We run six-axis industrial robots under hire contracts and pay for their repairs ourselves.
We need a two-axis wrist module, complete with its drives, for the end of the 10 kg robot's forearm.

1. Volume is 1,500 a year. This is a middle-priced product; a cheap wrist that comes back for repair is no saving.
2. It carries 10 kg, with the load's centre up to 50 mm beyond the tool face or 65 mm off the last axis.
3. The bending axis moves ±120° from straight at 400°/s, with a safe end to any overrun. The tool axis turns ±400° at 460°/s.
4. Peak torque is 58 N m in bending and 34 N m at the tool. Both axes hold the load when power fails.
5. The forearm ends in a 94 mm spigot on a 100 mm tube, with six M6 screws, driven from the forearm, and a 5 mm dowel on an 82 mm circle. Behind it lies a hollow 88 mm across and 100 mm deep, except at the screw bosses.
6. Tools fit to ISO 9409-1-40-4-M6.
7. The bending axis lies at most 235 mm from the forearm's end, and the tool face at most 100 mm from that axis. The body is at most 170 mm wide and 130 mm high.
8. Mass is at most 8 kg.
9. The controller supplies 200 V three-phase amplifiers with a bus of up to 340 V and 24 V for brakes, and reads resolvers. Cables reach 400 mm into the forearm, and their plugs cannot be crossed.
10. Protection is IP54, at 5 to 45 °C, in any position.
11. Free play in bending is at most 0.05°.
12. Cables that flex can be replaced without draining lubricant or undoing a gear.
13. The maker is a foundry and machine shop. It cannot grind gear teeth.

## Design

**What the wrist has to carry**

The worst static load in bending is 98 N × (90 + 50) mm = 13.7 N m, with the tool face 90 mm from the bending axis. At the tool axis it is 98 N × 65 mm = 6.4 N m. The 58 and 34 N m peaks size teeth and joints. I call the bending axis axis 5 and the tool axis axis 6.

**Decisions**

1. **The tool motor rides in the tilting head.** Placed in the neck, it would need a shaft and bevels through axis 5, which add play and couple the two axes. It would not fit beside the bending motor either: bodies of 56 and 36 mm need 92 mm, and the hollow has 88. The price is a heavier head and cables that cross a moving joint.

2. **The bending motor lies along the neck.** Laid across behind the fork, with its flange about 40 mm off centre beside the gears, its 121 mm body would stand 81 mm out on the other side, through the cheek that the cables need. Along the neck it reaches 83 mm into the forearm's hollow. It is a 200 W servo of 0.64 N m and 3,000 rpm.

3. **Axis 5 has a ratio of 40.2.** Static load asks for at least 13.7 / (0.64 × 0.9) = 24, and 400°/s allows at most 3,000 / 66.7 = 45. A worm would turn the corner in one stage, but at about 60% efficiency it gives 0.64 × 40 × 0.6 = 15 N m, and its peak of 2.5 times that, 38 N m, falls short of the 58 asked for. I use three steps: bevels 10:40, spur gears 17:51 through an idler of 31, and 20:67 onto the head. At 90% they give 23 N m rated and 58 N m peak. The idler spans the 50.7 mm between the bevel shaft and the last pinion.

4. **Play is removed by setting, since no flank is ground.** The gears are 16MnCr5, hobbed, case hardened and lapped in sets; the bevel teeth are straight and milled. Eccentric pins close each spur mesh by 0.1 mm, which leaves about 0.007 mm of play. At the head this gives 0.010° from the last mesh, 2 × 0.005° from the idler and 0.011° from the bevels' 0.06 mm, so about 0.03°. The pins of the last pinion and the idler are ground in steps of 0.003 mm, each held to ±0.001, and picked to leave their needle bearings at most 0.005 mm of clearance. The last pinion's two bearings share one pin, which is picked for the tighter. Brass shims set the bevel pair. A milled 7075 carrier, dowelled metal on metal to the fork, holds the adjusters, so every spur mesh is set with the cover off.

5. **One cheek is wet and the other dry.** Gears run in oil on one side, and cables cross on the other. The pivots turn in a 32906 taper bearing in the oil and a sealed, greased 71906 in the dry cheek, preloaded by a shim. Lip seals close both. The pivots' screw holes would lead past those seals, so an O-ring shuts each register in the head.

6. **The cables cross as a rolling loop.** The axis 6 harness plugs in under the head's lid, drops through an 11 mm way into a hollow pivot and is tied to a drum on it. It stands still in the head and rolls as a 242 mm loop in the dry cheek. Every phase wire and plug is rated 600 V against the 340 V bus. The tail plugs have 6, 8, 12 and 14 ways, so none can be crossed.

7. **Axis 6 uses a strain wave set of 50:1.** A 0.32 N m frameless motor gives 0.32 × 50 × 0.75 = 12 N m against 6.4. The head's casting is the motor's shell, which saves a housing. A crossed roller bearing of 30 x 55 x 10 takes the tool's tilting moment. Six M3 screws on a 19 mm circle join flexspline and flange. At about 3.8 kN each and a friction of 0.15 they hold 6 × 3,800 × 0.15 × 0.0095 = 32 N m, below the peak of 34, so a diamond-coated shim goes between the faces.

8. **The fork follows the swing of the head.** The head is 76 mm wide in a gap of 78. Its lid sweeps about 60 mm, and the root of the fork begins at 67. A hard nitrile damper on each slope of the root catches the head's round nose at 122°.

**Making**

- Fork, head, lid and both side covers: A356, gravity die cast, machined and painted. Sand cores form the oil room behind its openings, which a pressure die could not release. At 1,500 a year the simple dies suit the quantity.
- Rotor shaft, pivots and tool flange: 42CrMo4, turned and ground on their seats; tracks under lip seals are induction hardened.
- Reducer housing, bearing cap and end shield: turned 6061.
- Gaskets: nitrile sheet cut on a steel-rule die. Shims and thrust washers: laser cut.
- Bought: servo, frameless motor, reducer, brake, resolver, bearings, seals and plugs.

**Assembly**

1. Bond the stator into the head; add rotor, seal, end shield and wave generator.
2. Mesh the splines in the reducer housing in plain view, offer the gearhead to the head while turning the rotor, then fit cap, brake and resolver.
3. Fit dampers, pivot seals and bearings, fixed pin and bevel wheel to the fork, then the servo through the neck.
4. Gauge the needle bearings in their gears and pick both pins to suit. Place the last pinion, hold the head between the cheeks and insert both pivots from outside, the driven one with the taper bearing's inner ring on it. Fit the gear on the head.
5. Fit the carrier with the idler. The idler cannot pass the bevel shaft's outer ball bearing, so that is pressed on afterwards, against an anvil passed through the hollow fixed pin.
6. Set the meshes, plug the pin, run the harness, close the covers and measure in 0.65 litres of oil. The air left above it takes up the oil's expansion.

To change the flexing harness, take the wrist off the forearm and open the head's lid and the dry cover. The phase contacts must be drawn from their housing to pass the cable way.

**Check against the brief**

- Volume: the processes suit 1,500 a year. Price: not costed.
- Payload: met; 23 N m rated against 13.7, and 12 against 6.4. The head's own weight comes out of the first margin.
- Travel: met; ±120° with stops at 122°, and ±400° with no cable through the flange. The dampers' behaviour at full speed is to be tested.
- Speed: axis 5 met, at 2,680 of 3,000 rpm. Axis 6 needs 3,833 rpm from its motor, whose 100 W at 0.32 N m mean a rated speed of about 2,980. Its torque at 3,833 rpm on 200 V must be had from its maker, and a faster winding chosen if that falls short; to be tested.
- Peak torque: to be tested. At 58 N m the last mesh carries 58 / 0.0419 = 1,385 N on an 11 mm face, with an estimated flank pressure near 1,100 MPa.
- Holding: axis 6 met, 0.32 × 50 = 16 N m against 6.4. The axis 5 brake needs 13.7 / 40.2 = 0.34 N m at the motor, and a little more for the head's own weight; to be tested.
- Forearm and tool faces: met. The register for the forearm is 94 H7, which takes any spigot that is not over size, and its dowel hole is 5 H7. The tool flange is 50 h8 outside, with a recess of 25 H7 and a pin hole of 6 H7.
- Size: met; axis 5 lies 212 mm from the neck's rim and the tool face 90 mm from axis 5. The body is 151.5 mm wide and 116 mm high.
- Mass: the budget is 6.5 kg, but the pieces add up to an estimated 7.2 kg. That leaves out the oil: 0.65 litres at about 0.88 kg a litre add 0.57 kg and make 7.8, before cables and grease. So close to 8, an estimate doesn't show that the limit is kept. Before release the sum must be made with everything in, and metal taken off the fork if it comes out over; to be weighed.
- Electrical supply: met; both motors take three phases at 200 V, both brakes 24 V, and both axes have resolvers. Cable reach: met, 490 mm or more. Plugs: met, with four different numbers of ways.
- IP54 and temperature: to be tested, including the pressure in the unvented oil room and the gears' oiling in every position.
- Play: not met yet. It is about 0.03° as set, but the needle bearings' clearance comes on top, unground gears run out and the meshes are set at their tightest place. The usual 0.02 mm of clearance at the last pinion shifts both meshes on its shaft, at radii of 12.5 and 25.5 mm, and so alone would add 0.02 × (1 + 12.5 / 25.5) / 41.9 rad = 0.041°, which would make about 0.07° against 0.05. The picked pins leave at most 0.005 mm, if the last pinion's two bearings are alike. That adds 0.010° at the last pinion and up to 2 × 0.005 × (12.5 / 25.5) / 41.9 rad = 0.007° at the idler, so the play is 0.031 + 0.010 + 0.007 = 0.048° before any run-out. Any difference between the last pinion's two bearings comes on top, as they share one pin. The 0.002° left is too little for that and for unground gears. Before release, a limit for their run-out must be worked out and put on the drawings, and with it where the play that it needs can be saved. The model still lacks that limit. Release also waits until the play of the first wrists has been measured all round.
- Cable change: met; no oil or gear is disturbed, but the wrist has to come off.

The weakest spot is the harness. Its tightest bend is an estimated 11 mm in radius, where 14 is usual for this bundle, so its life needs a long test. This bend lies between the hollow pivot and the tie on the drum, where the harness stands still with the head; the loop that rolls is much wider. It stays open all the same: the pivot's mouth, the drum and the dry cover must be reshaped to give the bend its 14 mm.

design.py (build123d, millimetres) builds the pieces and their assembly, and ends with product, the parts list, where each made piece names the folder of its shop programs. Its other words: bodies: what moves as one, the first standing still; joins: how the copies of a body hold; joints: a tree, each at 0 in the pose drawn; couples: gears, screws, belts and cables; order: each copy with the way it comes from, and how far; show: about six seconds of the product at work; stands: false if it is held, hung or bolted down; mounted: what a wall, door or bench holds; part_of: the larger machine; carries: the load of its use; yearly: how many are made in a year; spec: the ratings, loads, sizes and flows of such a product; drives: what moves each axis; tools: tool points with their payload; unit: two parts of one bought reducer or screw; harnesses: wires and cables with their ends, holds and runs, cut to length; tolerances: datums, sizes and fits that matter, by piece. Part 1 of 3:

FILE: design.py
"""Wrist unit of a 10 kg six-axis industrial robot: fork and gear train of axis 5, tilt and drive of axis 6."""
import functools
import math

from build123d import *


# ---------------------------------------------------------------- sizes
# The wrist centre is the origin of the fork: x runs to the forearm, y along axis 5.
# Levels in a cheek count from the middle plane outward; levels in the tilt count along axis 6 toward the lid.
HEIGHT = 98
LEAN = 5
AXIS_5_RANGE, AXIS_5_STOP, AXIS_6_RANGE = 120, 122, 400
DRAFT = 1.5
EDGE = 0.5  # lead-in on turned edges and bores
TIGHT, PRESS, SLIP, SLIDE = 0.01, 0.04, 0.02, 0.01  # on shafts: in a bearing, in a pressed hub, in a register, in a bearing that comes off by hand
GASKET, GASKET_GAP = 0.5, 0.4  # free and squeezed
CONE_FIT, CUP_FIT, THIN_FIT = 0.025, 0.045, 0.02  # interference of the taper bearings on steel and in aluminium, and of a thin ball bearing in aluminium
BOND = 0.04  # play for retaining compound
SHIM = 0.5
DRILL_POINT = 0.18  # height of a 140 degree point, in diameters
REAM_STOCK, REAM_RUN_OUT = 0.2, 1  # a reamed hole is drilled so much smaller and deeper
# thread: pitch, head, hexagon socket, clearance hole (ISO 4762, ISO 273)
SCREWS = {2: (0.4, 3.8, 1.5, 2.4), 2.5: (0.45, 4.5, 2, 2.9), 3: (0.5, 5.5, 2.5, 3.4), 4: (0.7, 7, 3, 4.5), 5: (0.8, 8.5, 4, 5.5), 6: (1, 10, 5, 6.6), 8: (1.25, 13, 6, 9)}


def both(half):
    """A list of places (x, y, ...) and their mirror images across x, in order round the origin."""
    return half + [(x, -y, *rest) for x, y, *rest in half[::-1] if y]


def polar(radius, angle):
    return radius * math.cos(math.radians(angle)), radius * math.sin(math.radians(angle))


def circle_of(d, count, first=0):
    return [polar(d / 2, first + 360 * k / count) for k in range(count)]


# Bearings and seals: bore, outside, width, and the cup's width on taper rollers
PIVOT_BEARING, WHEEL_BEARING = (30, 47, 12, 9), (15, 35, 11.75, 10)  # 32906, 30202
BEARING_6900, BEARING_698, OUTPUT_BEARING = (10, 22, 6), (8, 19, 6), (30, 55, 10)
CABLE_BEARING = (30, 47, 9)  # 71906, sealed and greased for life, as the cable cheek is dry
NEEDLE_BEARING_BORE, NEEDLE_BEARING_OD, NEEDLE_BEARING_L = 10, 14, 10  # HK1010
NEEDLE_BEARING_NEEDLE, NEEDLE_BEARING_N, NEEDLE_BEARING_WALL = 1.5, 18, 0.5
NEEDLE_SEAT_BAND = [-0.01, 0.001]  # makes the seat 14 N6: a drawn cup takes its size from its seat
RACE_BAND = [-0.001, 0.037]  # spans the pins that the needles run on: sizes 0.003 apart, each held to 0.001 either way
THRUST_WASHER, SHIM_RING, RESOLVER_WASHER = (10.2, 22, 0.5), (15, 21, 0.5), (3.2, 7, 0.5)
PIVOT_SEAL, SERVO_SEAL, ROTOR_SEAL, FLANGE_SEAL = (30, 40, 4), (14, 24, 5), (10, 20, 4), (50, 58, 4)
STUB_WASHER, ROTOR_WASHER = (21.6, 17.8, 0.3, 1.2), (18.6, 15.3, 0.25, 1)  # wave washers: outside, inside, sheet, working height
WHEEL_KEY, ROTOR_KEY = (3, 6, 1.8, 1.4, 22), (2, 8, 1.2, 1, 8)  # DIN 6885: width, length, depth in shaft and hub, shaft
MAGNET_KEY = (*ROTOR_KEY[:4], 12)

# Gear train of axis 5: module, teeth, profile shift
RIM, PINION = (1.25, 67, -0.2), (1.25, 20, 0.2)
WHEEL, IDLER, STUB = (1, 51, 0.2), (1, 31, -0.2), (1, 17, 0.2)
BACKLASH, PRESSURE_ANGLE = 0.04, 20
MESH_SET, THROW = 0.1, 0.3  # eccentrics close each spur mesh until 0.01 of play is left; they are drawn as set, in the middle of their throw
BEVEL_MODULE, BEVEL_PINION_TEETH, BEVEL_WHEEL_TEETH, BEVEL_FACE = 1.5, 10, 40, 8
BEVEL_SHIFT, BEVEL_ADDENDUM, BEVEL_DEDENDUM, BEVEL_BACKLASH = 0.35, 0.9, 1.1, 0.03
AXIS_5_RATIO = BEVEL_WHEEL_TEETH / BEVEL_PINION_TEETH * WHEEL[1] / STUB[1] * RIM[1] / PINION[1]
AXIS_6_RATIO = 50
AXIS_5_PEAK, AXIS_6_PEAK = 58, 34  # N m: 2.5 times the servo's rated torque; the reducer's repeated peak


def centres(a, b):
    return a[0] * (a[1] + b[1]) / 2 - MESH_SET


def tip_d(gear):
    return gear[0] * (gear[1] + 2 + 2 * gear[2])


PINION_X = centres(RIM, PINION)
BEVEL_X = 105
IDLER_ANGLE = math.degrees(math.acos((centres(WHEEL, IDLER) ** 2 + (BEVEL_X - PINION_X) ** 2 - centres(IDLER, STUB) ** 2) / (2 * centres(WHEEL, IDLER) * (BEVEL_X - PINION_X))))
IDLER_AT = (PINION_X + polar(centres(WHEEL, IDLER), IDLER_ANGLE)[0], polar(centres(WHEEL, IDLER), IDLER_ANGLE)[1])
IDLER_FEED = (IDLER_ANGLE - 180 + math.degrees(math.atan2(-IDLER_AT[1], BEVEL_X - IDLER_AT[0]))) / 2  # the way into both of its meshes

# Fork housing. An outline is a band round circles (x, z, radius); a negative radius is a hollow.
GAP, FLOOR, GEAR_FACE, CABLE_FACE = 39, 44.5, 60, 56
NECK_D, NECK_END = 100, 212
# body: x, half width on the gear side and on the cable side, half height, fullness (2 is round)
BODY = [(52, 53, 52, 48.5, 9), (68, 55, 54, 50.5, 9), (84, 56.5, 54.5, 52, 9), (100, 57, 54.5, 52, 8.5), (116, 57, 54.5, 52, 7), (132, 57, 54.5, 51.5, 6),
        (148, 57, 54.5, 51, 5.2), (164, 56, 54, 50.5, 3.9), (180, 52, 51.5, 50, 2.5), (196, 50, 50, 50, 2), (NECK_END, 50, 50, NECK_D / 2, 2)]
GEAR_CHEEK = both([(92, 0, 53), (50, 202, -150), (-2, 0, 58)])
GEAR_CHEEK_LEVELS = [(38, 6, 4), (40, 3.2, 3.4), (44, 1.2, 2.2), (49, 0.4, 1), (54, 0.1, 0.3), (GEAR_FACE, 0, 0)]  # level, inset, further inset at the nose
CABLE_CHEEK = both([(174, 0, 15), (151, 18, 20), (118, 139, -100), (46, -10, 61.5), (0, 0, 47.5)])
CHEEK_ROUND, ROOT_ROUND = 5, 4
ROOT = [(67, 0), (69, 25, 20), (114, 60)]  # bottom of the fork: x, z, corner radius
PAD, PAD_FOOT, PAD_TOP, PAD_SLOPE, PAD_ROUND = both([(167, 4, 17), (160, 4, 17)]), 47, 57.5, 5, 2.5  # flat pad beside the neck
GEAR_ROOM = [(93, 0, 46), (0, 0, 45.5)]
LAND, LOBE_R, CORE_ROUND, FLOOR_ROUND = 5, 5.5, 3, 1.5  # sealing land, screw bosses, corners of cores
OIL_ROOM, OIL_ROOM_ROUND = both([(163, 42, 9), (140, 46.5, 40), (105, 47, 15), (72.5, 21.3, 16)]), 8
SIDE_ROOM = (155, -41, 14, 20, 56)  # x, y, length, width, height
PIVOT_BOSS_D, PIVOT_LIP_D, SEAL_SEAT, CUP_SEAT = 53, 36, 40.5, 45
CONE_BACK = CUP_SEAT + PIVOT_BEARING[2]
PINION_PAD_D, PINION_PAD, PINION_SEAT, JOURNAL_D = 24, 45.5, 41.5, 9
WHEEL_WINDOW_D = 63
PIN_BOSS_D, PIN_BOSS, PIN_SEAT, PIN_BORE, PIN_PAD = 42, 32, 45.5, 20, 39
PIN_SCREWS = circle_of(29, 3)
GEAR_COVER_SCREWS = both([(133, 25), (84, 48), (34, 48.5), (-14, 51), (-54.5, 0)])
DOWEL_IN_HOUSING, DOWEL_PLAY = 6, 0.02
CABLE_COVER_SCREWS = both([(163, 23), (62, 44.5), (-33, 27)])
CARRIER_SCREWS, CARRIER_DOWELS, CARRIER_DOWEL = [(68, -34), (88, -34), (105, 38), (70.5, 31)], [(78, -34), (73, 39.5)], (5, 12)
CARRIER_PADS = [[CARRIER_SCREWS[0], (68, -48), (88, -48), CARRIER_SCREWS[1]], [CARRIER_SCREWS[2], (108, 47)], [CARRIER_SCREWS[3], (84, 47), (70.5, 47)]]  # they grow from the wall
CLIP_SCREWS, CLIP_SEAT, CLIP_THREAD, CLIP_SPOT_D = [(28, -28), (28, 28), (140, 8)], 52, 7, 14
CABLE_WINDOW_H = 28  # from the cable cheek into the neck
SERVO_ROOM_D, SERVO_FLOOR, SERVO_SEAT, SERVO_BOSS, SERVO_BOSS_D = 88, 169, 170.5, 155, 13
REGISTER_D, ARM_FACE, LUG_D, ARM_THREAD = 94, 209, 12, 12
ARM_PCD, ARM_ANGLES = 82, (22.5, 90, 157.5)  # forearm face: six M6, clear of the corners of the servo's flange, driven from pockets in the forearm
ARM_SCREWS, ARM_DOWEL_AT, ARM_DOWEL = both([polar(ARM_PCD / 2, angle) for angle in ARM_ANGLES]), polar(ARM_PCD / 2, 180), (5, 16)
THREAD = {2.5: 6.5, 3: 7, 4: 9.5, 5: 10.5}  # tapped depths

# Covers: level and inset of the dome, outside and inside
GEAR_DOME = [(GEAR_FACE + GASKET_GAP, 0), (64, 0.3), (67.5, 1.5), (71, 4), (74, 8), (76.3, 14), (77.5, 23)]
GEAR_HOLLOW = [(GEAR_FACE + GASKET_GAP, LAND), (63.5, 5.4), (66.8, 6.8), (70, 10), (72.3, 15.5), (73.5, 23)]
CABLE_DOME = [(CABLE_FACE + GASKET_GAP, 0), (60, 0.7), (63.5, 2.2), (67, 4.8), (70.5, 8.5), (74, 14)]
CABLE_HOLLOW = [(CABLE_FACE + GASKET_GAP, 4.5), (60, 5), (63, 6.3), (65.7, 8.3), (68.2, 11), (70.5, 14)]
COVER_SEAT, NOTCH_W, COVER_LOBE = 5, 8.5, (8, 6.8)  # screw heads over the cheek's face; notch; boss at its root and end
BADGE_D, BADGE_DEEP = 66, 1  # round hollow over axis 5, which runs out toward the neck
SCOOP_AT, SCOOP_R, SCOOP_LEAN = (64, -13), 45, 9  # shallow flute in the lower edge
PLUGS, PLUG_SEAT, PLUG_POCKET_D, PLUG_BOSS = [(57, 37), (107, -23)], 71, 15, (63, 7.5, 11.5)  # boss: level, radius at end and root
PLUG, PLUG_RING = (8, 1, 8, 12, 3, 4), (8.2, 11.5, 1)  # DIN 908 M8x1: thread, pitch, length, collar, its height, socket; DIN 7603 ring

# Turned pieces: the level at which they start, then (diameter, level at which it ends)
TILT_SIDE, STUB_FLOOR = 38, 34
PIVOT_RING, PIVOT_REBATE = (28, 1), (28.4, STUB_FLOOR + 1.4, 0)  # an O-ring in each register shuts the way that the screw holes open past the lip seal
RING_LEAD = (20, 0.6, 0.2)  # each pivot enters its O-ring by a cone with rounded edges: angle, length, radius
RIM_FROM, RIM_TO, STUB_END = 55.5, 66.5, 59
GEAR_STUB = (STUB_FLOOR, PIVOT_REBATE, (30 - SLIP, CUP_SEAT, 0.3), (30 + CONE_FIT, CONE_BACK), (30 - SLIP, STUB_END))
RIM_OUT, RIM_IN = (RIM_FROM, (tip_d(RIM), RIM_TO)), (RIM_FROM, (48, CONE_BACK), (30, STUB_END))
RIM_DOWEL_AT, *RIM_SCREWS = circle_of(21, 7, 90)
RIM_DOWEL, RIM_HOLES, RIM_HOLE_D, RIM_SEAT, RIM_SEAT_D = (5, 35), circle_of(55, 8), 16, 64.5, 31
CUP_TOP = CUP_SEAT + CABLE_BEARING[2]
CABLE_STUB_SEAT, CABLE_STUB_FACE, CABLE_BORE, CABLE_STUB_THREAD = 56, 59, 14, 9
CABLE_STUB = (STUB_FLOOR, PIVOT_REBATE, (30 - SLIP, CUP_SEAT, 0.3), (30 - SLIDE, CUP_TOP + SHIM), (35, CABLE_STUB_FACE))
CABLE_STUB_IN = (STUB_FLOOR, (CABLE_BORE, CABLE_STUB_FACE))
CABLE_STUB_SCREWS, HEAD_HOLE = both([polar(11.5, 30), polar(11.5, 150)]), 6  # counterbore for M3
WHEEL_FROM, WHEEL_TO = PINION_PAD + THRUST_WASHER[2], 54.5
PINION_SHAFT, PINION_BORE = (WHEEL_FROM, (WHEEL_KEY[4] + PRESS, WHEEL_TO), (tip_d(PINION), RIM_TO)), (WHEEL_FROM, (NEEDLE_BEARING_OD - TIGHT, RIM_TO, 0.3))
WHEEL_OUT, WHEEL_IN = (WHEEL_FROM, (tip_d(WHEEL), WHEEL_TO)), (WHEEL_FROM, (WHEEL_KEY[4], WHEEL_TO))
WHEEL_KEY_AT = (WHEEL_FROM + WHEEL_TO) / 2 - 0.25
IDLER_TOP, END_PLAY, NEEDLE_SUNK = 56.4, 0.2, 0.2
IDLER_OUT, IDLER_IN = (WHEEL_FROM, (tip_d(IDLER), WHEEL_TO), (20, IDLER_TOP)), (WHEEL_FROM, (NEEDLE_BEARING_OD - TIGHT, IDLER_TOP, 0.3))
# The carrier is screwed and dowelled to the fork, metal on metal. It holds the idler, the stub's ball bearing and, in a slit arm, the pinion's pin.
CARRIER = [(*CARRIER_SCREWS[0], LOBE_R), (*CARRIER_SCREWS[1], LOBE_R), (*PLUGS[1], -9.5), (BEVEL_X, 2, 15.5), (*CARRIER_SCREWS[2], LOBE_R), (85, 49, -10), (*CARRIER_DOWELS[1], 4.5), (*CARRIER_SCREWS[3], LOBE_R)]
CARRIER_SEAT, CARRIER_SEAT_D, CARRIER_TOP, STUB_TOP, STUB_BOSS_D = 64, 8, 66, 56, 26
CARRIER_ARM, ARM_FOOT, ARM_TOP, PINION_ROOM_D = both([(82, 5, 4), (45, 7, 2)]), RIM_TO + THRUST_WASHER[2] + END_PLAY, 72.5, 31
SLIT, PINCH_AT = 1.5, (46.5, -9, (ARM_FOOT + ARM_TOP) / 2)
BORE_CLIP = (17.5, 23, 1, 1.1)  # DIN 472 22 x 1: inside, groove, thickness, groove's width
BORE_CLIP_TOP = STUB_TOP + BEARING_6900[2] + STUB_WASHER[3] + SHIM_RING[2] + BORE_CLIP[2]
RACE_D, JOURNAL_AT = NEEDLE_BEARING_BORE, (PINION_X, THROW)
PINION_RACE, PINION_JOURNAL = (PINION_PAD, (RACE_D, ARM_FOOT - END_PLAY, 0.1)), (PINION_SEAT + END_PLAY, (JOURNAL_D - SLIDE, ARM_TOP, 0.3))
BUSH_TOP, BUSH_FLATS, IDLER_NUT = 67.5, 17, (8, 13, 4)  # nut: thread, across flats, height
ECCENTRIC_JOURNAL = (43, (RACE_D, IDLER_TOP + END_PLAY), (20, GEAR_FACE, 0.1))
ECCENTRIC_SHANK, ECCENTRIC_THREAD = (GEAR_FACE - 1, (IDLER_NUT[0] - SLIP, ARM_TOP)), 65.5
ECCENTRIC_BUSH = (GEAR_FACE + END_PLAY, (12 - SLIP, CARRIER_TOP), (20, BUSH_TOP, 0.2))
ECCENTRIC_AT = tuple(at + pin + bush for at, pin, bush in zip(IDLER_AT, polar(THROW, IDLER_FEED - 90), polar(THROW, IDLER_FEED + 180)))  # the pin closes both meshes, the bush evens them
ECCENTRIC_SLOT = (1.2, 1.5)  # width and depth
CIRCLIP = (9.6, 13.2, 1, 1.1)  # DIN 471 10 x 1: groove, outside, thickness, groove's width
BEVEL_FRONT, BEVEL_WEB, BEVEL_CUP, STUB_FLANGE, STUB_SPIGOT_D, HOB_RUN_OUT = -8, -16, -17, -3, 12, 32.5
WHEEL_CONE_BACK = BEVEL_CUP - WHEEL_BEARING[2]
PINION_STUB = (BEVEL_FRONT - 4, (STUB_SPIGOT_D - SLIP, BEVEL_FRONT), (37, STUB_FLANGE), (tip_d(STUB), HOB_RUN_OUT, 0), (14.5, WHEEL_FROM - 0.5), (tip_d(STUB), WHEEL_TO + 0.5), (13, STUB_TOP), (10 + TIGHT, STUB_TOP + 6))
STUB_SCREWS = circle_of(28, 4, 45)
BEVEL_HUB_D, BEVEL_BACK, BEVEL_END = 43, -14, BEVEL_CUP - WHEEL_BEARING[3]
BEVEL_WHEEL_IN = (BEVEL_END, (35 - 2 * TIGHT, BEVEL_CUP), (22, BEVEL_WEB), (STUB_SPIGOT_D, BEVEL_FRONT))
PIN_HEAD = PIN_SEAT + SHIM + 4
FIXED_PIN = (-PIN_HEAD, (38, -PIN_SEAT - SHIM), (PIN_BORE - SLIP, WHEEL_CONE_BACK), (15 - SLIDE, WHEEL_CONE_BACK + 10.5))
PIN_PLUG, PIN_PLUG_RING = (12, 1.5, 12, 17, 3, 6), (12.2, 15.5, 1.5)  # DIN 908 M12x1.5 and its DIN 7603 ring
ANVIL_WAY_D = PIN_PLUG[0] - PIN_PLUG[1]  # behind its plug the pin is hollow, so that an anvil reaches the end of the stub
PULLER_THREAD = PIN_PLUG[2] + 2 * PIN_PLUG[1]  # depth of the plug's thread, in which a screw draws the pin out of its standing cone from the cable side, to change shim or O-ring
O_RING_CORD, O_RING_GROOVE, PIN_RING_AT = 1.5, (1.2, 2), -39  # groove: depth, width
PINION_HUB_D, PINION_HUB_END, PINION_BORE_END, CROSS_PIN, CROSS_PIN_AT = 22, -58, -37, (4, 20), -50  # from the cones' apex
BEVEL_PINION_IN = (PINION_HUB_END, (14, PINION_BORE_END))

# Servo of axis 5: levels from its flange toward the forearm; the flange has a 50 pilot, a 14 shaft and four holes on 70
SERVO_FLANGE, SERVO_CORNER_D, SERVO_FLANGE_T, SERVO_PILOT, SERVO_SHAFT = 60, 80, 7, (50, 6), (14, 28)
SERVO_SCREWS = circle_of(70, 4, 45)
SERVO_W, SERVO_FLAT, SERVO_BARREL_D, SERVO_RIB = 56, 32, 60, (51, 37)
SERVO_FRAME_END, SERVO_BELL_END, SERVO_END = 86, 110, 121
SERVO_CAP, SERVO_CAP_UP = (SERVO_BELL_END, (31, SERVO_END - 6), (35, SERVO_END)), 7
SERVO_LID, SERVO_LID_AT, SERVO_HATCH, SERVO_HATCH_AT = (29, 3, 25), 100, (26, 2, 20), 34  # width, thickness, length
SERVO_LID_SCREWS = [(x, SERVO_LID_AT + z) for x in (-12, 12) for z in (-10, 7.5)]
SERVO_BELL_SCREWS, SERVO_BELL_SEAT = circle_of(53, 4, 45), SERVO_BELL_END - 3
SERVO_HATCH_SCREWS = [(x, SERVO_HATCH_AT + z) for x in (-10, 10) for z in (-7, 7)]
SERVO_DIMPLES, SERVO_DIMPLE = [(x, 73) for x in (-8, 8)], (2, 1)  # two small holes in the top flat: diameter, depth
SERVO_OUTLET, SERVO_OUTLET_AT, SERVO_ROTOR_END = (9, 30, 44), (13, -32), 72  # cable outlet under the frame, pointing along the forearm: diameter, start, end

# Damper, across axis 5: u runs out along the tilt at its stop, w toward the tilt's nose
DAMPER = [(66, -47), (73.5, -35), (84, -35), (85, -41), (90.5, -41.5), (96, -62), (63, -62)]
DAMPER_W, DAMPER_SCREW_U, DAMPER_SEAT, DAMPER_FOOT, DAMPER_FOOT_D, DAMPER_SPOT_D, DAMPER_POCKET_D = 28, 85, -47.2, -57.5, 11, 12, 9.4  # screw and foot
SHOULDER_SCREW = (-8, (4, -2, 0.4), (3, 0), (5 - SLIP, 10, 0), (9, 14))  # its shoulder seats on the fork
DAMPER_THREAD, DAMPER_BOSS = 10, [(0, 4), (11, 4), (11, -4), (5, -15, 3), (0, -15)]  # a boss in the oil room backs spot face and blind thread: radius, level

# Tilt
TILT_BODY = both([(26, 11.5, 4), (16.5, 23, 4.5), (-16.5, 23, 4.5), (-19.5, 11, 4)])
TILT_FOOT, TILT_TOP, NOSE_D = -38, 28, 76
TILT_BASE = [(0, TILT_FOOT), (37.5, TILT_FOOT), (37.5, -26), (20, -20), (0, -20)]  # radius, level
TILT_WALL, TILT_WALL_IN = [(0, 0, 34), (-27, -34, 4), (27, -34, 4)], (23.5, 30.5)  # inner face at the middle and at the edge
TILT_DISC = [(0, 31.5), (33, 31.5), (40, 35), (40, TILT_SIDE), (0, TILT_SIDE)]  # radius, level along axis 5
LID_SCREWS, BOX_SCREWS = both([(16.5, 23), (-16.5, 23)]), both([(26, 11.5)])
LID_FOOT, LID_CEILING, LID_TOP, LID_SEAT, BOX_SEAT, FLUTE_W = TILT_TOP + GASKET_GAP, 53, 56, 32, 47, 6.6
HOOD = [(11, 30.5, 4), (-11, 30.5, 4), (-11, 18, 4), (11, 18, 4)]
LEAD_POCKET, LEAD_FLOOR, LEAD_CEILING = both([(24, 5, 3), (10, 5, 3)]), 13, 43  # room for the stator's two plugs and the latch of the larger
LEAD_WAY = both([(24, 3, 3), (10, 3, 3)])  # over the plugs it narrows, between the seats of the lid's long screws
LID_ROUND, LID_SLOPE = 2, [(20, LID_TOP + 1), (32, LID_TOP + 1), (32, 49)]
LID_ROOM_D, LID_ROOMS = 40, [[(6.5, 27, 4.5), (-6.5, 27, 4.5), (-6.5, -19.5, 4.5), (6.5, -19.5, 4.5)], LEAD_POCKET, LEAD_WAY]
SPLINE_FOOT, SPLINE_TOP, STATOR_SEAT, FRONT_SEAT, ROTOR_SEAL_SEAT = -40, -33.5, -10, -22, -24
STATOR = (36, 22.5, 24, 4.5, 9)  # outside, bore, stack, end winding, slots
SPLINE_D, NOSE_SPIGOT_D, NOSE_SPIGOT_END, FACE_RING = 60, 62.6, -34.5, 0.8  # the reducer housing centres the circular spline, and its spigot stands in the tilt; squeezed O-ring
TILT_BORE = (TILT_FOOT, (NOSE_SPIGOT_D, NOSE_SPIGOT_END + FACE_RING, 0.3), (SPLINE_D + 0.2, -30, 0.1), (24, -28), (20, ROTOR_SEAL_SEAT), (18.5, FRONT_SEAT), (22 + BOND / 2, -16), (34, STATOR_SEAT), (STATOR[0] + BOND, TILT_TOP))
CABLE_WAY_Y, CABLE_WAY_D, CABLE_BORE_FLOOR = 26.5, 11, 21  # the harness passes with its three small plugs on, and the phases' crimped contacts get their housing afterwards
CABLE_D, BUSH = 5, (4.8, CABLE_WAY_D + 0.3, 6)  # the bundle as the clips squeeze it; slit bush: bore, outside, length
EARTH_AT, EARTH_TAB = (-7.5, 21), (6, 2.8, 0.5, 5, 8.5)  # eye, blade's width and thickness, its reach and height
# Sockets on the bought units: middle of the mouth, the way of its row, the way it faces; length, width and depth
STATOR_MOUTH, STATOR_SOCKET_L, POTTING_ARM = 31.5, 17, (9, 14.6, 3)  # both sockets of the stator stand on an arm of its potting
MOTOR_SOCKET = Plane((22.8, 0.3, STATOR_MOUTH), (-1, 0, 0), (0, 0, 1)), (6.9, 6.9, STATOR_SOCKET_L)  # Micro-Fit 3.0 2x2 wire housing, 600 V
MOTOR_CATCH = (1.4, 1.4, 3)  # the ramp for its plug's latch: width, height, length
THERMISTOR_SOCKET = Plane((21.6, 5.7, STATOR_MOUTH), (1, 0, 0), (0, 0, 1)), (4.3, 3.2, STATOR_SOCKET_L)  # PicoBlade, 2 ways, on a post
BRAKE_SOCKET = Plane((2, -19.5, 41), (1, 0, 0), (0, 0, 1)), (5.8, 5, 5)
RESOLVER_SOCKET = Plane((0, 12.5, 49.5), (1, 0, 0), (0, 1, 0)), (11, 3.4, 4.5)
SHIELD_FOOT, SHIELD_TOP, BRAKE_TOP, RESOLVER_FLANGE, RESOLVER_TOP = 21, 31, 43, 45, 52
BRAKE_D, BRAKE_DISC, BRAKE_HUB, RESOLVER_D, RESOLVER_ROTOR_D = 35, (25, 33, 35), (13, 41), 24, 13
PILOT, RESOLVER_PILOT_D, RESOLVER_TRIM = 1.5, 20, 16  # the brake stands in the shield and the resolver in the brake; slots turn it to the commutation zero
RESOLVER_SEAT, RESOLVER_CLAMP, RESOLVER_BORE, RESOLVER_FLAT = 43.5, 48.5, 6, 2.5  # its rotor is screwed down on a seat with a flat
SHIELD_RIM = SHIELD_TOP + PILOT
SHIELD_OUT, SHIELD_IN = (SHIELD_FOOT, (STATOR[0] + BOND - SLIP, TILT_TOP), (50, SHIELD_RIM)), (SHIELD_FOOT, (19, TILT_TOP), (12, SHIELD_TOP), (BRAKE_D, SHIELD_RIM, 0.3))
SHIELD_R, EARS, EAR_R, EAR_ANGLE, EAR_ROOT = 19, 43, 2.8, 72, 3
SHIELD_SCREWS = circle_of(EARS, 2, EAR_ANGLE)
BRAKE_SCREWS = circle_of(30, 3, 30)
ROTOR_SHAFT = (SPLINE_FOOT + 0.5, (8 - SLIDE, -28.9), (10 + TIGHT, -16), (14, STATOR_SEAT), (12 - SLIP, 14), (11, SHIELD_FOOT), (8 + TIGHT / 2, 27), (8 - SLIP, RESOLVER_SEAT, 0.2), (RESOLVER_BORE - SLIP, RESOLVER_CLAMP - END_PLAY, 0.3))
ROTOR_KEYS, ROTOR_THREAD, AIR_GAP, POLES = [(ROTOR_KEY, -34), (ROTOR_KEY, 36.5), (MAGNET_KEY, 2)], (3, 10), 0.3, 6
# Strain wave set, size 17: pitch diameter, cup's wall, output face, boss, its height and bore, hub and its top
WAVE_PD, WAVE_WALL, WAVE_FACE, WAVE_BOSS, WAVE_BOSS_T, WAVE_BORE, WAVE_HUB = 43.2, 0.5, -61.4, 27.2, 3.6, 11, (18.8, -28.9)
SPLINE_SCREWS, OUTPUT_SCREWS = circle_of(54, 12, 15), circle_of(19, 6)
WASHER_RING_T, OUTPUT_THREAD = 1.5, 8
GRIP_SHIM = 0.15  # diamond-coated, so that six M3 of class 12.9 carry 110 N m from the flexspline straight into the flange
FLANGE_HUB = WAVE_FACE - GRIP_SHIM
OUTPUT_SEAT = WAVE_FACE + WAVE_BOSS_T + WASHER_RING_T
OUTPUT_FOOT, OUTPUT_TOP, CLAMP_GAP, CAP_FOOT, NOSE_SEAT, CAP_SEAT = -75, -65, 0.15, -83, -46, -79.5
NOSE_OUT = (OUTPUT_FOOT + CLAMP_GAP, (NOSE_D, TILT_FOOT), (NOSE_SPIGOT_D - SLIP, NOSE_SPIGOT_END, 0.3))
NOSE_IN = (OUTPUT_FOOT + CLAMP_GAP, (57.6, OUTPUT_FOOT + FACE_RING, 0.1), (55, OUTPUT_TOP), (47, SPLINE_FOOT), (SPLINE_D, NOSE_SPIGOT_END, 0.1))
NOSE_SCREWS, NOSE_THREAD, CAP_SCREWS = circle_of(68, 8), 9, circle_of(67, 8, 22.5)
FLANGE_SEAL_SEAT = -78.5
CAP_OUT, CAP_IN = (CAP_FOOT, (NOSE_D, OUTPUT_FOOT)), (CAP_FOOT, (58, FLANGE_SEAL_SEAT), (51, OUTPUT_FOOT))
# The clamp ring is a fine-threaded nut on the flange's hub: it holds the bearing's inner ring, and carries no torque
CLAMP_THREAD, CLAMP_RELIEF, CLAMP_TOP, CLAMP_HOLES, CLAMP_HOLE_D = (28, 0.75), (26.8, 1.2), -62.2, circle_of(33.5, 4), 2
CLAMP_OUT, CLAMP_IN = (OUTPUT_TOP, (39, CLAMP_TOP, 0.3)), (OUTPUT_TOP, (CLAMP_THREAD[0], CLAMP_TOP, 0.1))
# Tool flange ISO 9409-1-40-4-M6
FLANGE_FACE, TOOL_SCREWS, TOOL_PIN_AT, TOOL_PIN, TOOL_THREAD = -90, circle_of(40, 4, 45), (20, 0), (6, 7), 9.5
FLANGE_OUT = (FLANGE_FACE, (50, -76), (37, OUTPUT_FOOT), (30, OUTPUT_TOP - CLAMP_RELIEF[1], 0.3), (CLAMP_THREAD[0], FLANGE_HUB), (WAVE_BORE - SLIDE, OUTPUT_SEAT - 0.5))
FLANGE_IN = (FLANGE_FACE, (25, FLANGE_FACE + 6))
MARK, MARK_TICK = (10, 5, 0.8), (0.2, 0.3)  # witness plates of axis 5 and their engraved line
ZERO_LINE = (1, 0.3, 4)  # zero of axis 6, in line with the tool's pin: width, depth on the cap, length on the flange's rim
TILT_MARK_AT, FORK_MARK_AT, MARK_SPOT_D = (37, 35.4), (49, 47), 12  # radius and level of their flats
CLIP = (10, 1.2, 10.5, 15.5)  # P-clip: width, band, cable to screw, cable to end
TIE, SLEEVE_D = (2.5, 1, 4), 5.7  # cable tie: width, band, head
# The harness is tied to a drum on the cable pivot, so it stands still in the tilt; it crosses axis 5 as a loop that rolls in the cable cheek
DRUM_D, DRUM_W, DRUM_T, DRUM_ENDS, DRUM_SCREWS, DRUM_SEAT = 48, 16, 8, (-100, 140), circle_of(25, 2, 90), 4.5
TIE_ANGLE, TIE_WINDOW = 135, (19.5, 6, 3)  # radius, length, width
TAIL_PLUGS = {"Power plug": ("Mini-Fit", 3, 4.2, 20, (231, 178)), "Feedback plug": ("Micro-Fit", 6, 3, 14, (249, 185)),
              "Servo power plug": ("Mini-Fit", 4, 4.2, 20, (216, 165)), "Servo feedback plug": ("Micro-Fit", 7, 3, 14, (194, 161))}

# Planes in the fork's frame
GEAR_SIDE = Plane.XZ
CABLE_SIDE = Plane((0, 0, 0), (1, 0, 0), (0, 1, 0))
NECK = Plane.YZ
DAMPER_PLACES = [Rot(turn, 0, 0) * Rot(0, AXIS_5_STOP - 180, 0) for turn in (0, 180)]
UP, DOWN = (Align.CENTER, Align.CENTER, Align.MIN), (Align.CENTER, Align.CENTER, Align.MAX)
FLIP = Rot(180, 0, 0)


# ---------------------------------------------------------------- sketches and features
def band_arcs(circles, inset=0.0):
    """Start, middle and end of the arc that a taut band lays on each circle, counter-clockwise."""
    rings = [(x, y, r - inset) for x, y, r in circles]
    leave = [math.degrees(math.atan2(b[1] - a[1], b[0] - a[0]) - math.acos((a[2] - b[2]) / math.dist(a[:2], b[:2]))) for a, b in zip(rings, rings[1:] + rings[:1])]
    arcs = []
    for k, (x, y, r) in enumerate(rings):
        wrap = (leave[k] - leave[k - 1]) % 360 - (360 if r < 0 else 0)
        arcs.append([(x + u, y + v) for u, v in (polar(r, leave[k - 1] + share * wrap) for share in (0, 0.5, 1))])
    return arcs


def outline(circles, inset=0.0, plane=Plane.XY):
    arcs = band_arcs(circles, inset)
    with BuildSketch(plane) as sketch:
        with BuildLine():
            for arc, following in zip(arcs, arcs[1:] + arcs[:1]):
                ThreePointArc(*arc)
                Line(arc[2], following[0])
        make_face()
    return sketch.sketch


def lobed(circles, inset, bosses, plane=Plane.XY):
    """The room inside a sealing land, which goes round its screw bosses."""
    with BuildSketch(plane) as sketch:
        add(outline(circles, inset))
        with Locations(*bosses):
            Circle(LOBE_R, mode=Mode.SUBTRACT)
        land = outline(circles, inset).wire()
        fillet([corner for corner in sketch.vertices() if land.distance_to(corner) < 0.001 and min(math.dist(tuple(corner)[:2], boss) for boss in bosses) < LOBE_R + 0.001], CORE_ROUND)
    return sketch.sketch


def polygon(corners, plane=Plane.XZ):
    """A polygon through (u, v) or (u, v, corner radius)."""
    with BuildSketch(plane) as sketch:
        with BuildLine():
            Polyline(*[corner[:2] for corner in corners], close=True)
        make_face()
        for u, v, *radius in corners:
            if radius:
                fillet(sketch.vertices().sort_by_distance((u, v, 0))[0], radius[0])
    return sketch.sketch


def contour(steps, way=1):
    """Points (radius, level) along a stepped shaft (way 1) or bore (way -1), with a lead-in on each standing edge."""
    level, *steps = steps
    radii = [None] + [step[0] / 2 for step in steps] + [None]
    points = []
    for k, (d, end, *own) in enumerate(steps):
        rises = [1 if other is None else way * (d / 2 - other) for other in (radii[k], radii[k + 2])]
        low, high = [min(*own, EDGE, rise / 2, (end - level) / 2) if rise > 0.2 else 0 for rise in rises]
        points += [(d / 2 - way * low, level), (d / 2, level + low), (d / 2, end - high), (d / 2 - way * high, end)]
        level = end
    return [p for p, q in zip(points, points[1:] + [(0, math.inf)]) if math.dist(p, q) > 1e-6]


def half_section(outside, inside=None):
    """The closed half section of a turned piece. A bore that stops short of the far end is blind, with a square floor."""
    skin = outside if isinstance(outside, list) else contour(outside)
    if inside is None:
        return skin + [(0, skin[-1][1]), (0, skin[0][1])]
    bore = contour(inside, -1)
    if bore[-1][1] < skin[-1][1]:
        bore[-2:] = [(inside[-1][0] / 2, bore[-1][1]), (0, bore[-1][1]), (0, skin[-1][1])]
    return skin + bore[::-1]


def turned(outside, inside=None):
    return polygon(half_section(outside, inside))


def band(inner_d, outer_d, start, end):
    """The half section of a plain ring."""
    return polygon([(inner_d / 2, start), (outer_d / 2, start), (outer_d / 2, end), (inner_d / 2, end)])


def on(plane, level, places):
    return [plane.location * Pos(u, v, level) for u, v in places]


def stepped_hole(wall, point=0.0):
    """A hole down from each current location, by the points (radius, level) of its wall."""
    add(Solid.revolve(polygon([(0, 0), *wall, (0, wall[-1][1] - point)]).face(), 360, Axis.Z), mode=Mode.SUBTRACT)


def sink(d, depth, lead=0.0):
    """A blind hole with a lead-in at its mouth."""
    stepped_hole([(d / 2 + lead, 0)] * bool(lead) + [(d / 2, -lead), (d / 2, -depth)])


def drill_depth(d, depth):
    return depth + 2.5 * SCREWS[d][0]


def tapped(d, depth=None):
    """A blind thread with its core hole."""
    depth, core = depth or THREAD[d], (d - SCREWS[d][0]) / 2
    stepped_hole([(d / 2, 0), (d / 2, -depth), (core, -depth), (core, -drill_depth(d, depth))], 2 * core * DRILL_POINT)


def reamed(d, depth):
    """A blind dowel hole."""
    core = (d - REAM_STOCK) / 2
    stepped_hole([(d / 2, 0), (d / 2, -depth), (core, -depth), (core, -depth - REAM_RUN_OUT)])


def clearance(d):
    Hole(SCREWS[d][3] / 2)


def outward(place, circles):
    """The direction, in degrees, from a place inside an outline to its nearest point."""
    way = outline(circles).wire().closest_points(Vertex(Vector(*place) * 1.002))[0] - Vector(*place)
    return round(math.degrees(math.atan2(way.Y, way.X)))


def notches(places, circles, width, level):
    """Screw pockets that open toward an outline."""
    with BuildSketch(Plane.XY.offset(level)) as sketch:
        with Locations(*[Pos(*place) * Rot(0, 0, outward(place, circles)) * Pos(width / 2, 0) for place in places]):
            SlotCenterToCenter(width, width)
    return sketch.sketch


def involute(pitch_r, thickness, radius):
    """Half the angle, in degrees, that a tooth takes up at a radius."""
    base = pitch_r * math.cos(math.radians(PRESSURE_ANGLE))
    at_pitch, here = math.acos(base / pitch_r), math.acos(min(base / radius, 1))
    return math.degrees(thickness / 2 / pitch_r + math.tan(at_pitch) - at_pitch - math.tan(here) + here)


def gap_flank(pitch_r, teeth, thickness, root, top):
    """One flank of the tooth gap on +x, from the root up."""
    foot = max(root + 0.1, pitch_r * math.cos(math.radians(PRESSURE_ANGLE)))
    return [polar(r, 180 / teeth - involute(pitch_r, thickness, r)) for r in [root] + [foot + (top - foot) * (k / 6) ** 1.5 for k in range(7)]]


def tooth_gap(flank, plane=Plane.XY):
    with BuildSketch(plane) as sketch:
        with BuildLine():
            for side in (1, -1):
                points = [(u, side * v) for u, v in flank]
                Line(*points[:2])
                Spline(*points[1:])
                Line(points[-1], (sum(flank[-1]), 0))
            Line(flank[0], points[0])
        make_face()
    return sketch.sketch


def spur_gaps(gear, level):
    """All gaps of a spur gear with a tooth on +x."""
    module, teeth, shift = gear
    thickness = module * (math.pi / 2 + 2 * shift * math.tan(math.radians(PRESSURE_ANGLE))) - BACKLASH
    gap = tooth_gap(gap_flank(module * teeth / 2, teeth, thickness, tip_d(gear) / 2 - 2.25 * module, tip_d(gear) / 2 + 0.2 * module))
    with BuildSketch(Plane.XY.offset(level)) as sketch:
        with Locations(*[Rot(0, 0, 360 * (k + 0.5) / teeth) for k in range(teeth)]):
            add(gap)
    return sketch.sketch


BEVEL_CONE = BEVEL_MODULE * math.hypot(BEVEL_PINION_TEETH, BEVEL_WHEEL_TEETH) / 2
BEVEL_TOE = 1 - BEVEL_FACE / BEVEL_CONE


def bevel_point(teeth, height, share=1.0):
    """(radius, level) at a height in modules over the pitch cone, a share of the way from the apex to the heel."""
    sine = BEVEL_MODULE * teeth / 2 / BEVEL_CONE
    cosine = math.sqrt(1 - sine ** 2)
    return share * (BEVEL_CONE * sine + height * BEVEL_MODULE * cosine), share * (height * BEVEL_MODULE * sine - BEVEL_CONE * cosine)


def bevel_flank(teeth, shift):
    """The back cone's plane at the gap on +x, and that gap's flank in it."""
    radius, level = bevel_point(teeth, 0)
    virtual = radius * BEVEL_CONE / -level
    thickness = BEVEL_MODULE * (math.pi / 2 + 2 * shift * math.tan(math.radians(PRESSURE_ANGLE))) - BEVEL_BACKLASH
    root, top = virtual + (shift - BEVEL_DEDENDUM) * BEVEL_MODULE, virtual + (shift + BEVEL_ADDENDUM + 0.3) * BEVEL_MODULE
    flank = [(u - virtual, v) for u, v in gap_flank(virtual, 2 * virtual / BEVEL_MODULE, thickness, root, top)]
    return Plane((radius, 0, level), (-level, 0, radius), (radius, 0, level)), flank


def bevel_gaps(teeth, shift):
    plane, flank = bevel_flank(teeth, shift)
    with BuildPart() as gap:
        loft([tooth_gap([(share * u, share * v) for u, v in flank], plane.offset((share - 1) * BEVEL_CONE)) for share in (BEVEL_TOE - 0.06, 1.02)], ruled=True)
    return [gap.part.rotate(Axis.Z, 360 * (k + 0.5) / teeth) for k in range(teeth)]


def keyseat(key, level):
    """The outline of a round-ended key on the floor of its seat, which opens toward +x."""
    with BuildSketch(Plane((key[4] / 2 - key[2], 0, level), (0, 0, 1), (1, 0, 0))) as sketch:
        SlotOverall(key[1], key[0])
    return sketch.sketch


def keyway(key, level):
    with BuildSketch(Plane.XY.offset(level)) as sketch:
        Rectangle(key[4] / 2 + key[3], key[0], align=(Align.MIN, Align.CENTER))
    return sketch.sketch


# ---------------------------------------------------------------- fork
def body_section(x, gear_side, cable_side, high, fullness):
    points = []
    for u, v in circle_of(2, 48, 0):
        reach = (abs(u) ** fullness + abs(v) ** fullness) ** (-1 / fullness)
        points.append(Vector(x, (cable_side - gear_side) / 2 + (cable_side + gear_side) / 2 * u * reach, high * v * reach))
    return Face(Wire([Edge.make_spline(points, periodic=True, parameters=list(range(len(points) + 1)))]))


def fork_gap():
    """The room between the cheeks, drafted from the parting."""
    top = ROOT[-1][1]
    flare = GAP + top * math.tan(math.radians(DRAFT))
    with BuildPart() as gap:
        extrude(polygon([(-70, top), (-70, 0), *ROOT]), flare + 1, both=True)
        extrude(polygon([(-GAP, 0), (GAP, 0), (flare, top), (-flare, top)], NECK), ROOT[-1][0] + 1, both=True, mode=Mode.INTERSECT)
        fillet([edge for edge in gap.edges() if edge.center().X > 60 and abs(edge.center().Y) > GAP / 2], ROOT_ROUND)
        mirror(about=Plane.XY)
    return gap.part


@functools.cache
def fork_skin():
    with BuildPart() as skin:
        loft([body_section(*row) for row in BODY])
        loft([outline([(x + nose, z, r - nose) if x < 0 else (x, z, r) for x, z, r in GEAR_CHEEK], inset, GEAR_SIDE.offset(level)) for level, inset, nose in GEAR_CHEEK_LEVELS])
        with BuildPart() as cheek:
            extrude(outline(CABLE_CHEEK, 0, CABLE_SIDE.offset(GAP - 1)), CABLE_FACE - GAP + 1)
            fillet(cheek.edges().group_by(Axis.Y)[0], CHEEK_ROUND)
        with BuildPart() as pad:
            loft([outline(PAD, inset, GEAR_SIDE.offset(level)) for level, inset in ((PAD_FOOT, 0), (PAD_TOP, PAD_SLOPE))])
            fillet(pad.edges().group_by(Axis.Y)[0], PAD_ROUND)
        add(fork_gap(), mode=Mode.SUBTRACT)
        fillet(skin.edges().sort_by_distance((GEAR_CHEEK[0][0] + GEAR_CHEEK[0][2], -PAD_TOP, 0))[0], PAD_ROUND)  # the gear cheek blends into the body
    return skin.part


def soft_box(x, y, *size):
    with BuildPart() as box:
        with Locations((x, y, 0)):
            Box(*size)
        fillet(box.edges(), CORE_ROUND)
    return box.part

@functools.cache
def fork_rooms():
    """What the cores leave hollow: both cheeks, the oil room and the servo's room"""
    with BuildPart() as rooms:
        extrude(polygon(OIL_ROOM), GAP, both=True)
        fillet(rooms.edges().filter_by(Plane.XZ), OIL_ROOM_ROUND)
        add(soft_box(*SIDE_ROOM))
        with Locations(*on(CABLE_SIDE, PIN_BOSS, [(BEVEL_X, 0)])):
            Cylinder(PIN_BOSS_D / 2, FLOOR - PIN_BOSS, align=UP, mode=Mode.SUBTRACT)
        with Locations(*on(NECK, SERVO_BOSS, SERVO_SCREWS)):
            Cylinder(SERVO_BOSS_D / 2, SERVO_SEAT - SERVO_BOSS, align=UP, mode=Mode.SUBTRACT)
        with Locations(*[place * Pos(DAMPER_SCREW_U, 0, DAMPER_FOOT) for place in DAMPER_PLACES]):
            add(Solid.revolve(polygon(DAMPER_BOSS).face(), 360, Axis.Z), mode=Mode.SUBTRACT)
        with BuildPart() as room:  # gear cheek
            extrude(lobed(GEAR_ROOM, 0, GEAR_COVER_SCREWS, GEAR_SIDE.offset(FLOOR)), GEAR_FACE - FLOOR + 4)
            with Locations(GEAR_SIDE.offset(CUP_TOP)):
                sink(PIVOT_BOSS_D, CUP_TOP - FLOOR)
            fillet(room.edges().group_by(Axis.Y)[-1], FLOOR_ROUND)
            for pad in CARRIER_PADS:
                extrude(outline([(*place, LOBE_R) for place in pad], 0, GEAR_SIDE.offset(FLOOR)), GEAR_FACE - FLOOR + 4, mode=Mode.SUBTRACT)
            with Locations(*on(GEAR_SIDE, PINION_PAD, [JOURNAL_AT])):
                sink(PINION_PAD_D, PINION_PAD - FLOOR)
            with Locations(*on(GEAR_SIDE, WHEEL_FROM, [(BEVEL_X, 0)])):
                Cylinder(WHEEL_WINDOW_D / 2, FLOOR + OIL_ROOM_ROUND * 2, align=DOWN)
        with BuildPart() as room:  # cable cheek
            extrude(lobed(CABLE_CHEEK, LAND, CABLE_COVER_SCREWS, CABLE_SIDE.offset(FLOOR)), CABLE_FACE - FLOOR + 4)
            for places, d, top in (([(0, 0)], PIVOT_BOSS_D, CUP_TOP), (CLIP_SCREWS, 2 * LOBE_R, CLIP_SEAT)):
                with Locations(*on(CABLE_SIDE, top, places)):
                    sink(d, top - FLOOR)
            fillet(room.edges().group_by(Axis.Y)[0], FLOOR_ROUND)
            with Locations(*on(CABLE_SIDE, PIN_SEAT, [(BEVEL_X, 0)])):
                sink(PIN_PAD, PIN_SEAT - FLOOR)
        with BuildPart():  # servo's room
            with BuildSketch(NECK.offset(SERVO_FLOOR)):
                Circle(SERVO_ROOM_D / 2)
                with Locations(*[Pos(u, v) * Rot(0, 0, math.degrees(math.atan2(v, u))) * Pos(LUG_D / 2, 0) for u, v in ARM_SCREWS + [ARM_DOWEL_AT]]):
                    SlotCenterToCenter(LUG_D, LUG_D, mode=Mode.SUBTRACT)
            extrude(amount=NECK_END - SERVO_FLOOR + 4)
            extrude(servo_flange(NECK.offset(SERVO_FLOOR)), SERVO_SEAT - SERVO_FLOOR, mode=Mode.SUBTRACT)
        with BuildSketch(CABLE_SIDE.offset(GAP)):
            add(outline(CABLE_CHEEK, LAND + FLOOR_ROUND / 2))
            with Locations((SERVO_FLOOR, 0)):
                Rectangle(NECK_END - SERVO_FLOOR, CABLE_WINDOW_H, align=(Align.MIN, Align.CENTER), mode=Mode.INTERSECT)
        extrude(amount=FLOOR + FLOOR_ROUND - GAP)
    return rooms.part


def servo_flange(plane=Plane.XY):
    with BuildSketch(plane) as sketch:
        Rectangle(SERVO_FLANGE, SERVO_FLANGE)
        Circle(SERVO_CORNER_D / 2, mode=Mode.INTERSECT)
    return sketch.sketch


def make_fork_housing():
    with BuildPart() as fork:
        add(fork_skin())
        add(fork_rooms(), mode=Mode.SUBTRACT)
        for side, fit in ((GEAR_SIDE, CUP_FIT), (CABLE_SIDE, THIN_FIT)):  # seats of the pivot bearings and seals
            with Locations(side.offset(CUP_TOP)):
                sink(PIVOT_BEARING[1] - fit, CUP_TOP - CUP_SEAT, EDGE)
            with Locations(side.offset(CUP_SEAT)):
                sink(PIVOT_SEAL[1], CUP_SEAT - SEAL_SEAT, EDGE)
                sink(PIVOT_LIP_D, CUP_SEAT - TILT_SIDE)
        with Locations(*on(GEAR_SIDE, PINION_PAD, [JOURNAL_AT])):
            sink(JOURNAL_D, PINION_PAD - PINION_SEAT)
        with Locations(*on(CABLE_SIDE, PIN_SEAT, [(BEVEL_X, 0)])):
            sink(PIN_BORE, PIN_SEAT - PIN_BOSS, EDGE)
            with Locations(*PIN_SCREWS):
                tapped(4)
        with Locations(*on(GEAR_SIDE, GEAR_FACE, GEAR_COVER_SCREWS + CARRIER_SCREWS), *on(CABLE_SIDE, CABLE_FACE, CABLE_COVER_SCREWS)):
            tapped(4)
        with Locations(*on(CABLE_SIDE, CLIP_SEAT, CLIP_SCREWS)):
            tapped(4, CLIP_THREAD)
        with Locations(*on(GEAR_SIDE, GEAR_FACE, CARRIER_DOWELS)):
            reamed(CARRIER_DOWEL[0], DOWEL_IN_HOUSING)
        with Locations(NECK.offset(SERVO_SEAT)):
            sink(SERVO_PILOT[0], SERVO_SEAT - OIL_ROOM[0][0], EDGE)
            with Locations(*SERVO_SCREWS):
                tapped(5)
        with Locations(NECK.offset(NECK_END)):
            sink(REGISTER_D, NECK_END - ARM_FACE, EDGE)
        with Locations(*on(NECK, ARM_FACE, ARM_SCREWS)):
            tapped(6, ARM_THREAD)
        with Locations(*on(NECK, ARM_FACE, [ARM_DOWEL_AT])):
            reamed(ARM_DOWEL[0], ARM_DOWEL[1] / 2)
        with Locations(*[place * Pos(DAMPER_SCREW_U, 0, DAMPER_FOOT) for place in DAMPER_PLACES]):
            Cylinder(DAMPER_SPOT_D / 2, 10, align=UP, mode=Mode.SUBTRACT)
            tapped(4, DAMPER_THREAD)
        with Locations((0, -FORK_MARK_AT[1], -FORK_MARK_AT[0])):  # spot face for the witness plate
            sink(MARK_SPOT_D, 10)
    return fork.part


@functools.cache
def gear_cover_blank():
    crown, ceiling = GEAR_DOME[-1][0], GEAR_HOLLOW[-1][0]
    scoop = Pos(*SCOOP_AT, crown) * Rot(90 + SCOOP_LEAN, 0, 0) * Pos(0, SCOOP_R, 0)
    with BuildPart() as cover:
        loft([outline(GEAR_CHEEK, inset, Plane.XY.offset(level)) for level, inset in GEAR_DOME])
        with Locations(Pos(0, 0, crown - BADGE_DEEP / 2 + 0.1) * Rot(0, -math.degrees(BADGE_DEEP / BADGE_D) * 1.2, 0)):
            Cone(BADGE_D / 2 - 1, BADGE_D / 2 + 2, 3, align=UP, mode=Mode.SUBTRACT)
        with Locations(scoop):
            Cylinder(SCOOP_R, 80, mode=Mode.SUBTRACT)
        with BuildPart(mode=Mode.SUBTRACT):
            loft([outline(GEAR_CHEEK, inset, Plane.XY.offset(level)) for level, inset in GEAR_HOLLOW])
            with Locations(scoop):
                Cylinder(SCOOP_R + 3.5, 80, mode=Mode.SUBTRACT)
            for places, level, radii in ((GEAR_COVER_SCREWS, GEAR_FACE, COVER_LOBE[::-1]), (PLUGS, PLUG_BOSS[0], PLUG_BOSS[1:])):
                with Locations(*on(Plane.XY, level, places)):
                    Cone(*radii, ceiling + 1 - level, align=UP, mode=Mode.SUBTRACT)
    return cover.part


def make_gear_cover():
    with BuildPart() as cover:
        add(gear_cover_blank())
        extrude(notches(GEAR_COVER_SCREWS, GEAR_CHEEK, NOTCH_W, GEAR_FACE + COVER_SEAT), 15, mode=Mode.SUBTRACT)
        with Locations(*GEAR_COVER_SCREWS):
            clearance(4)
        with Locations(*on(Plane.XY, PLUG_SEAT, PLUGS)):
            Cylinder(PLUG_POCKET_D / 2, 10, align=UP, mode=Mode.SUBTRACT)
            Hole(PLUG[0] / 2)
    return cover.part


@functools.cache
def cable_cover_blank():
    with BuildPart() as cover:
        loft([outline(CABLE_CHEEK, inset, Plane.XY.offset(level)) for level, inset in CABLE_DOME])
        with BuildPart(mode=Mode.SUBTRACT):
            loft([outline(CABLE_CHEEK, inset, Plane.XY.offset(level)) for level, inset in CABLE_HOLLOW])
            with Locations(*on(Plane.XY, CABLE_FACE, CABLE_COVER_SCREWS)):
                Cone(*COVER_LOBE[::-1], 16, align=UP, mode=Mode.SUBTRACT)
    return cover.part


def make_cable_cover():
    with BuildPart() as cover:
        add(cable_cover_blank())
        extrude(notches(CABLE_COVER_SCREWS, CABLE_CHEEK, NOTCH_W, CABLE_FACE + COVER_SEAT), 15, mode=Mode.SUBTRACT)
        with Locations(*CABLE_COVER_SCREWS):
            clearance(4)
    return cover.part


def cover_gasket(circles, room, holes):
    with BuildSketch() as sketch:
        add(outline(circles, 0.3))
        add(lobed(*room, holes), mode=Mode.SUBTRACT)
        with Locations(*holes):
            Circle(SCREWS[4][3] / 2, mode=Mode.SUBTRACT)
    return sketch.sketch


def make_gear_cover_gasket():
    with BuildPart() as gasket:
        extrude(cover_gasket(GEAR_CHEEK, (GEAR_ROOM, 0), GEAR_COVER_SCREWS), GASKET)
    return gasket.part


def make_cable_cover_gasket():
    with BuildPart() as gasket:
        extrude(cover_gasket(CABLE_CHEEK, (CABLE_CHEEK, LAND), CABLE_COVER_SCREWS), GASKET)
    return gasket.part


def make_forearm_gasket():
    with BuildPart() as gasket:
        Cylinder(NECK_D / 2, GASKET, align=UP)
        Hole(REGISTER_D / 2 + EDGE)
    return gasket.part


ROOT_SLOPE = Plane((*ROOT[2][:1], 0, ROOT[2][1]), z_dir=(ROOT[1][1] - ROOT[2][1], 0, ROOT[2][0] - ROOT[1][0]))
DAMPER_BASE = Plane(DAMPER_PLACES[0].inverse() * ROOT_SLOPE.location)


def make_damper():
    top, foot = DAMPER[1][1], DAMPER[-1][1]
    with BuildPart() as damper:
        extrude(polygon(DAMPER), DAMPER_W, both=True)
        extrude(polygon([(-DAMPER_W / 2 - 1, foot), (DAMPER_W / 2 + 1, foot), (DAMPER_W / 2, top), (-DAMPER_W / 2, top)], Plane.YZ), 100, mode=Mode.INTERSECT)
        Cylinder(NOSE_D / 2, 200, rotation=(90, 90, 0), mode=Mode.SUBTRACT)  # saddle for the tilt's nose
        split(bisect_by=DAMPER_BASE)
        with Locations((DAMPER_SCREW_U, 0, DAMPER_FOOT)):
            Cone(DAMPER_FOOT_D / 2, DAMPER_FOOT_D / 2 + 0.3, 7, align=UP)
            Hole(5 / 2)
        with Locations((DAMPER_SCREW_U, 0, DAMPER_SEAT)):
            Cone(DAMPER_POCKET_D / 2, DAMPER_POCKET_D / 2 + 0.3, 14, align=UP, mode=Mode.SUBTRACT)
    return damper.part


def make_zero_mark():
    with BuildPart() as mark:
        Box(*MARK, align=UP)
        with Locations((0, 0, MARK[2])):
            Box(MARK_TICK[0], MARK[1], MARK_TICK[1], align=DOWN, mode=Mode.SUBTRACT)
    return mark.part


# ---------------------------------------------------------------- gear train of axis 5
def bevel_pinion_skin():
    tip, root = BEVEL_SHIFT + BEVEL_ADDENDUM, BEVEL_SHIFT - BEVEL_DEDENDUM - 0.2
    neck, heel = bevel_point(BEVEL_PINION_TEETH, root)
    hub_top = PINION_BORE_END + 4
    return contour((PINION_HUB_END, (PINION_HUB_D, hub_top))) + [(neck, hub_top), (neck, heel), bevel_point(BEVEL_PINION_TEETH, tip), bevel_point(BEVEL_PINION_TEETH, tip, BEVEL_TOE)]


def make_bevel_pinion():
    with BuildPart() as pinion:
        revolve(turned(bevel_pinion_skin(), BEVEL_PINION_IN), Axis.Z)
        add(bevel_gaps(BEVEL_PINION_TEETH, BEVEL_SHIFT), mode=Mode.SUBTRACT)
        with Locations(Pos(0, 0, CROSS_PIN_AT) * Rot(90, 0, 0)):
            Hole(CROSS_PIN[0] / 2)
    return pinion.part


def bevel_wheel_skin():
    heel, toe = (bevel_point(BEVEL_WHEEL_TEETH, BEVEL_ADDENDUM - BEVEL_SHIFT, share) for share in (1, BEVEL_TOE))
    return contour((BEVEL_END, (BEVEL_HUB_D, BEVEL_BACK), (2 * heel[0], heel[1])))[:-2] + [heel, toe, (toe[0], BEVEL_FRONT)]


def make_bevel_wheel():
    with BuildPart() as wheel:
        revolve(turned(bevel_wheel_skin(), BEVEL_WHEEL_IN), Axis.Z)
        add(bevel_gaps(BEVEL_WHEEL_TEETH, -BEVEL_SHIFT), mode=Mode.SUBTRACT)
        with Locations(*STUB_SCREWS):
            Hole(4 / 2)
    return wheel.part


def make_pinion_stub():
    with BuildPart() as stub:
        revolve(turned(PINION_STUB), Axis.Z)
        extrude(spur_gaps(STUB, FLOOR), STUB_TOP - FLOOR, mode=Mode.SUBTRACT)
        with Locations(*on(Plane.XY, STUB_FLANGE, STUB_SCREWS)):
            sink(SCREWS[4][3], STUB_FLANGE - BEVEL_FRONT)
    return stub.part


def make_fixed_pin():
    with BuildPart() as pin:
        revolve(turned(FIXED_PIN), Axis.Z)
        revolve(band(PIN_BORE - 2 * O_RING_GROOVE[0], PIN_BORE, PIN_RING_AT - O_RING_GROOVE[1] / 2, PIN_RING_AT + O_RING_GROOVE[1] / 2), Axis.Z, mode=Mode.SUBTRACT)
        with Locations(*PIN_SCREWS):
            clearance(4)
        with Locations(Pos(0, 0, -PIN_HEAD) * FLIP):
            sink(PIN_PLUG[0], PULLER_THREAD)
            Hole(ANVIL_WAY_D / 2)
    return pin.part


def make_idler_gear():
    with BuildPart() as idler:
        revolve(turned(IDLER_OUT, IDLER_IN), Axis.Z)
        extrude(spur_gaps(IDLER, WHEEL_FROM), WHEEL_TO - WHEEL_FROM, mode=Mode.SUBTRACT)
    return idler.part


def offset_shank(steps):
    """The part of an eccentric pin about which it turns; a screwdriver in its slot sets the backlash."""
    with Locations((THROW, 0)):
        add(Solid.revolve(turned(steps).face(), 360, Axis.Z))
    with Locations((THROW, 0, ARM_TOP)):
        Box(RACE_D, *ECCENTRIC_SLOT, align=DOWN, mode=Mode.SUBTRACT)


def make_eccentric_pin():
    with BuildPart() as pin:
        revolve(turned(ECCENTRIC_JOURNAL), Axis.Z)
        revolve(band(CIRCLIP[0], CIRCLIP[1], PINION_PAD - CIRCLIP[3], PINION_PAD), Axis.Z, mode=Mode.SUBTRACT)
        offset_shank(ECCENTRIC_SHANK)
    return pin.part
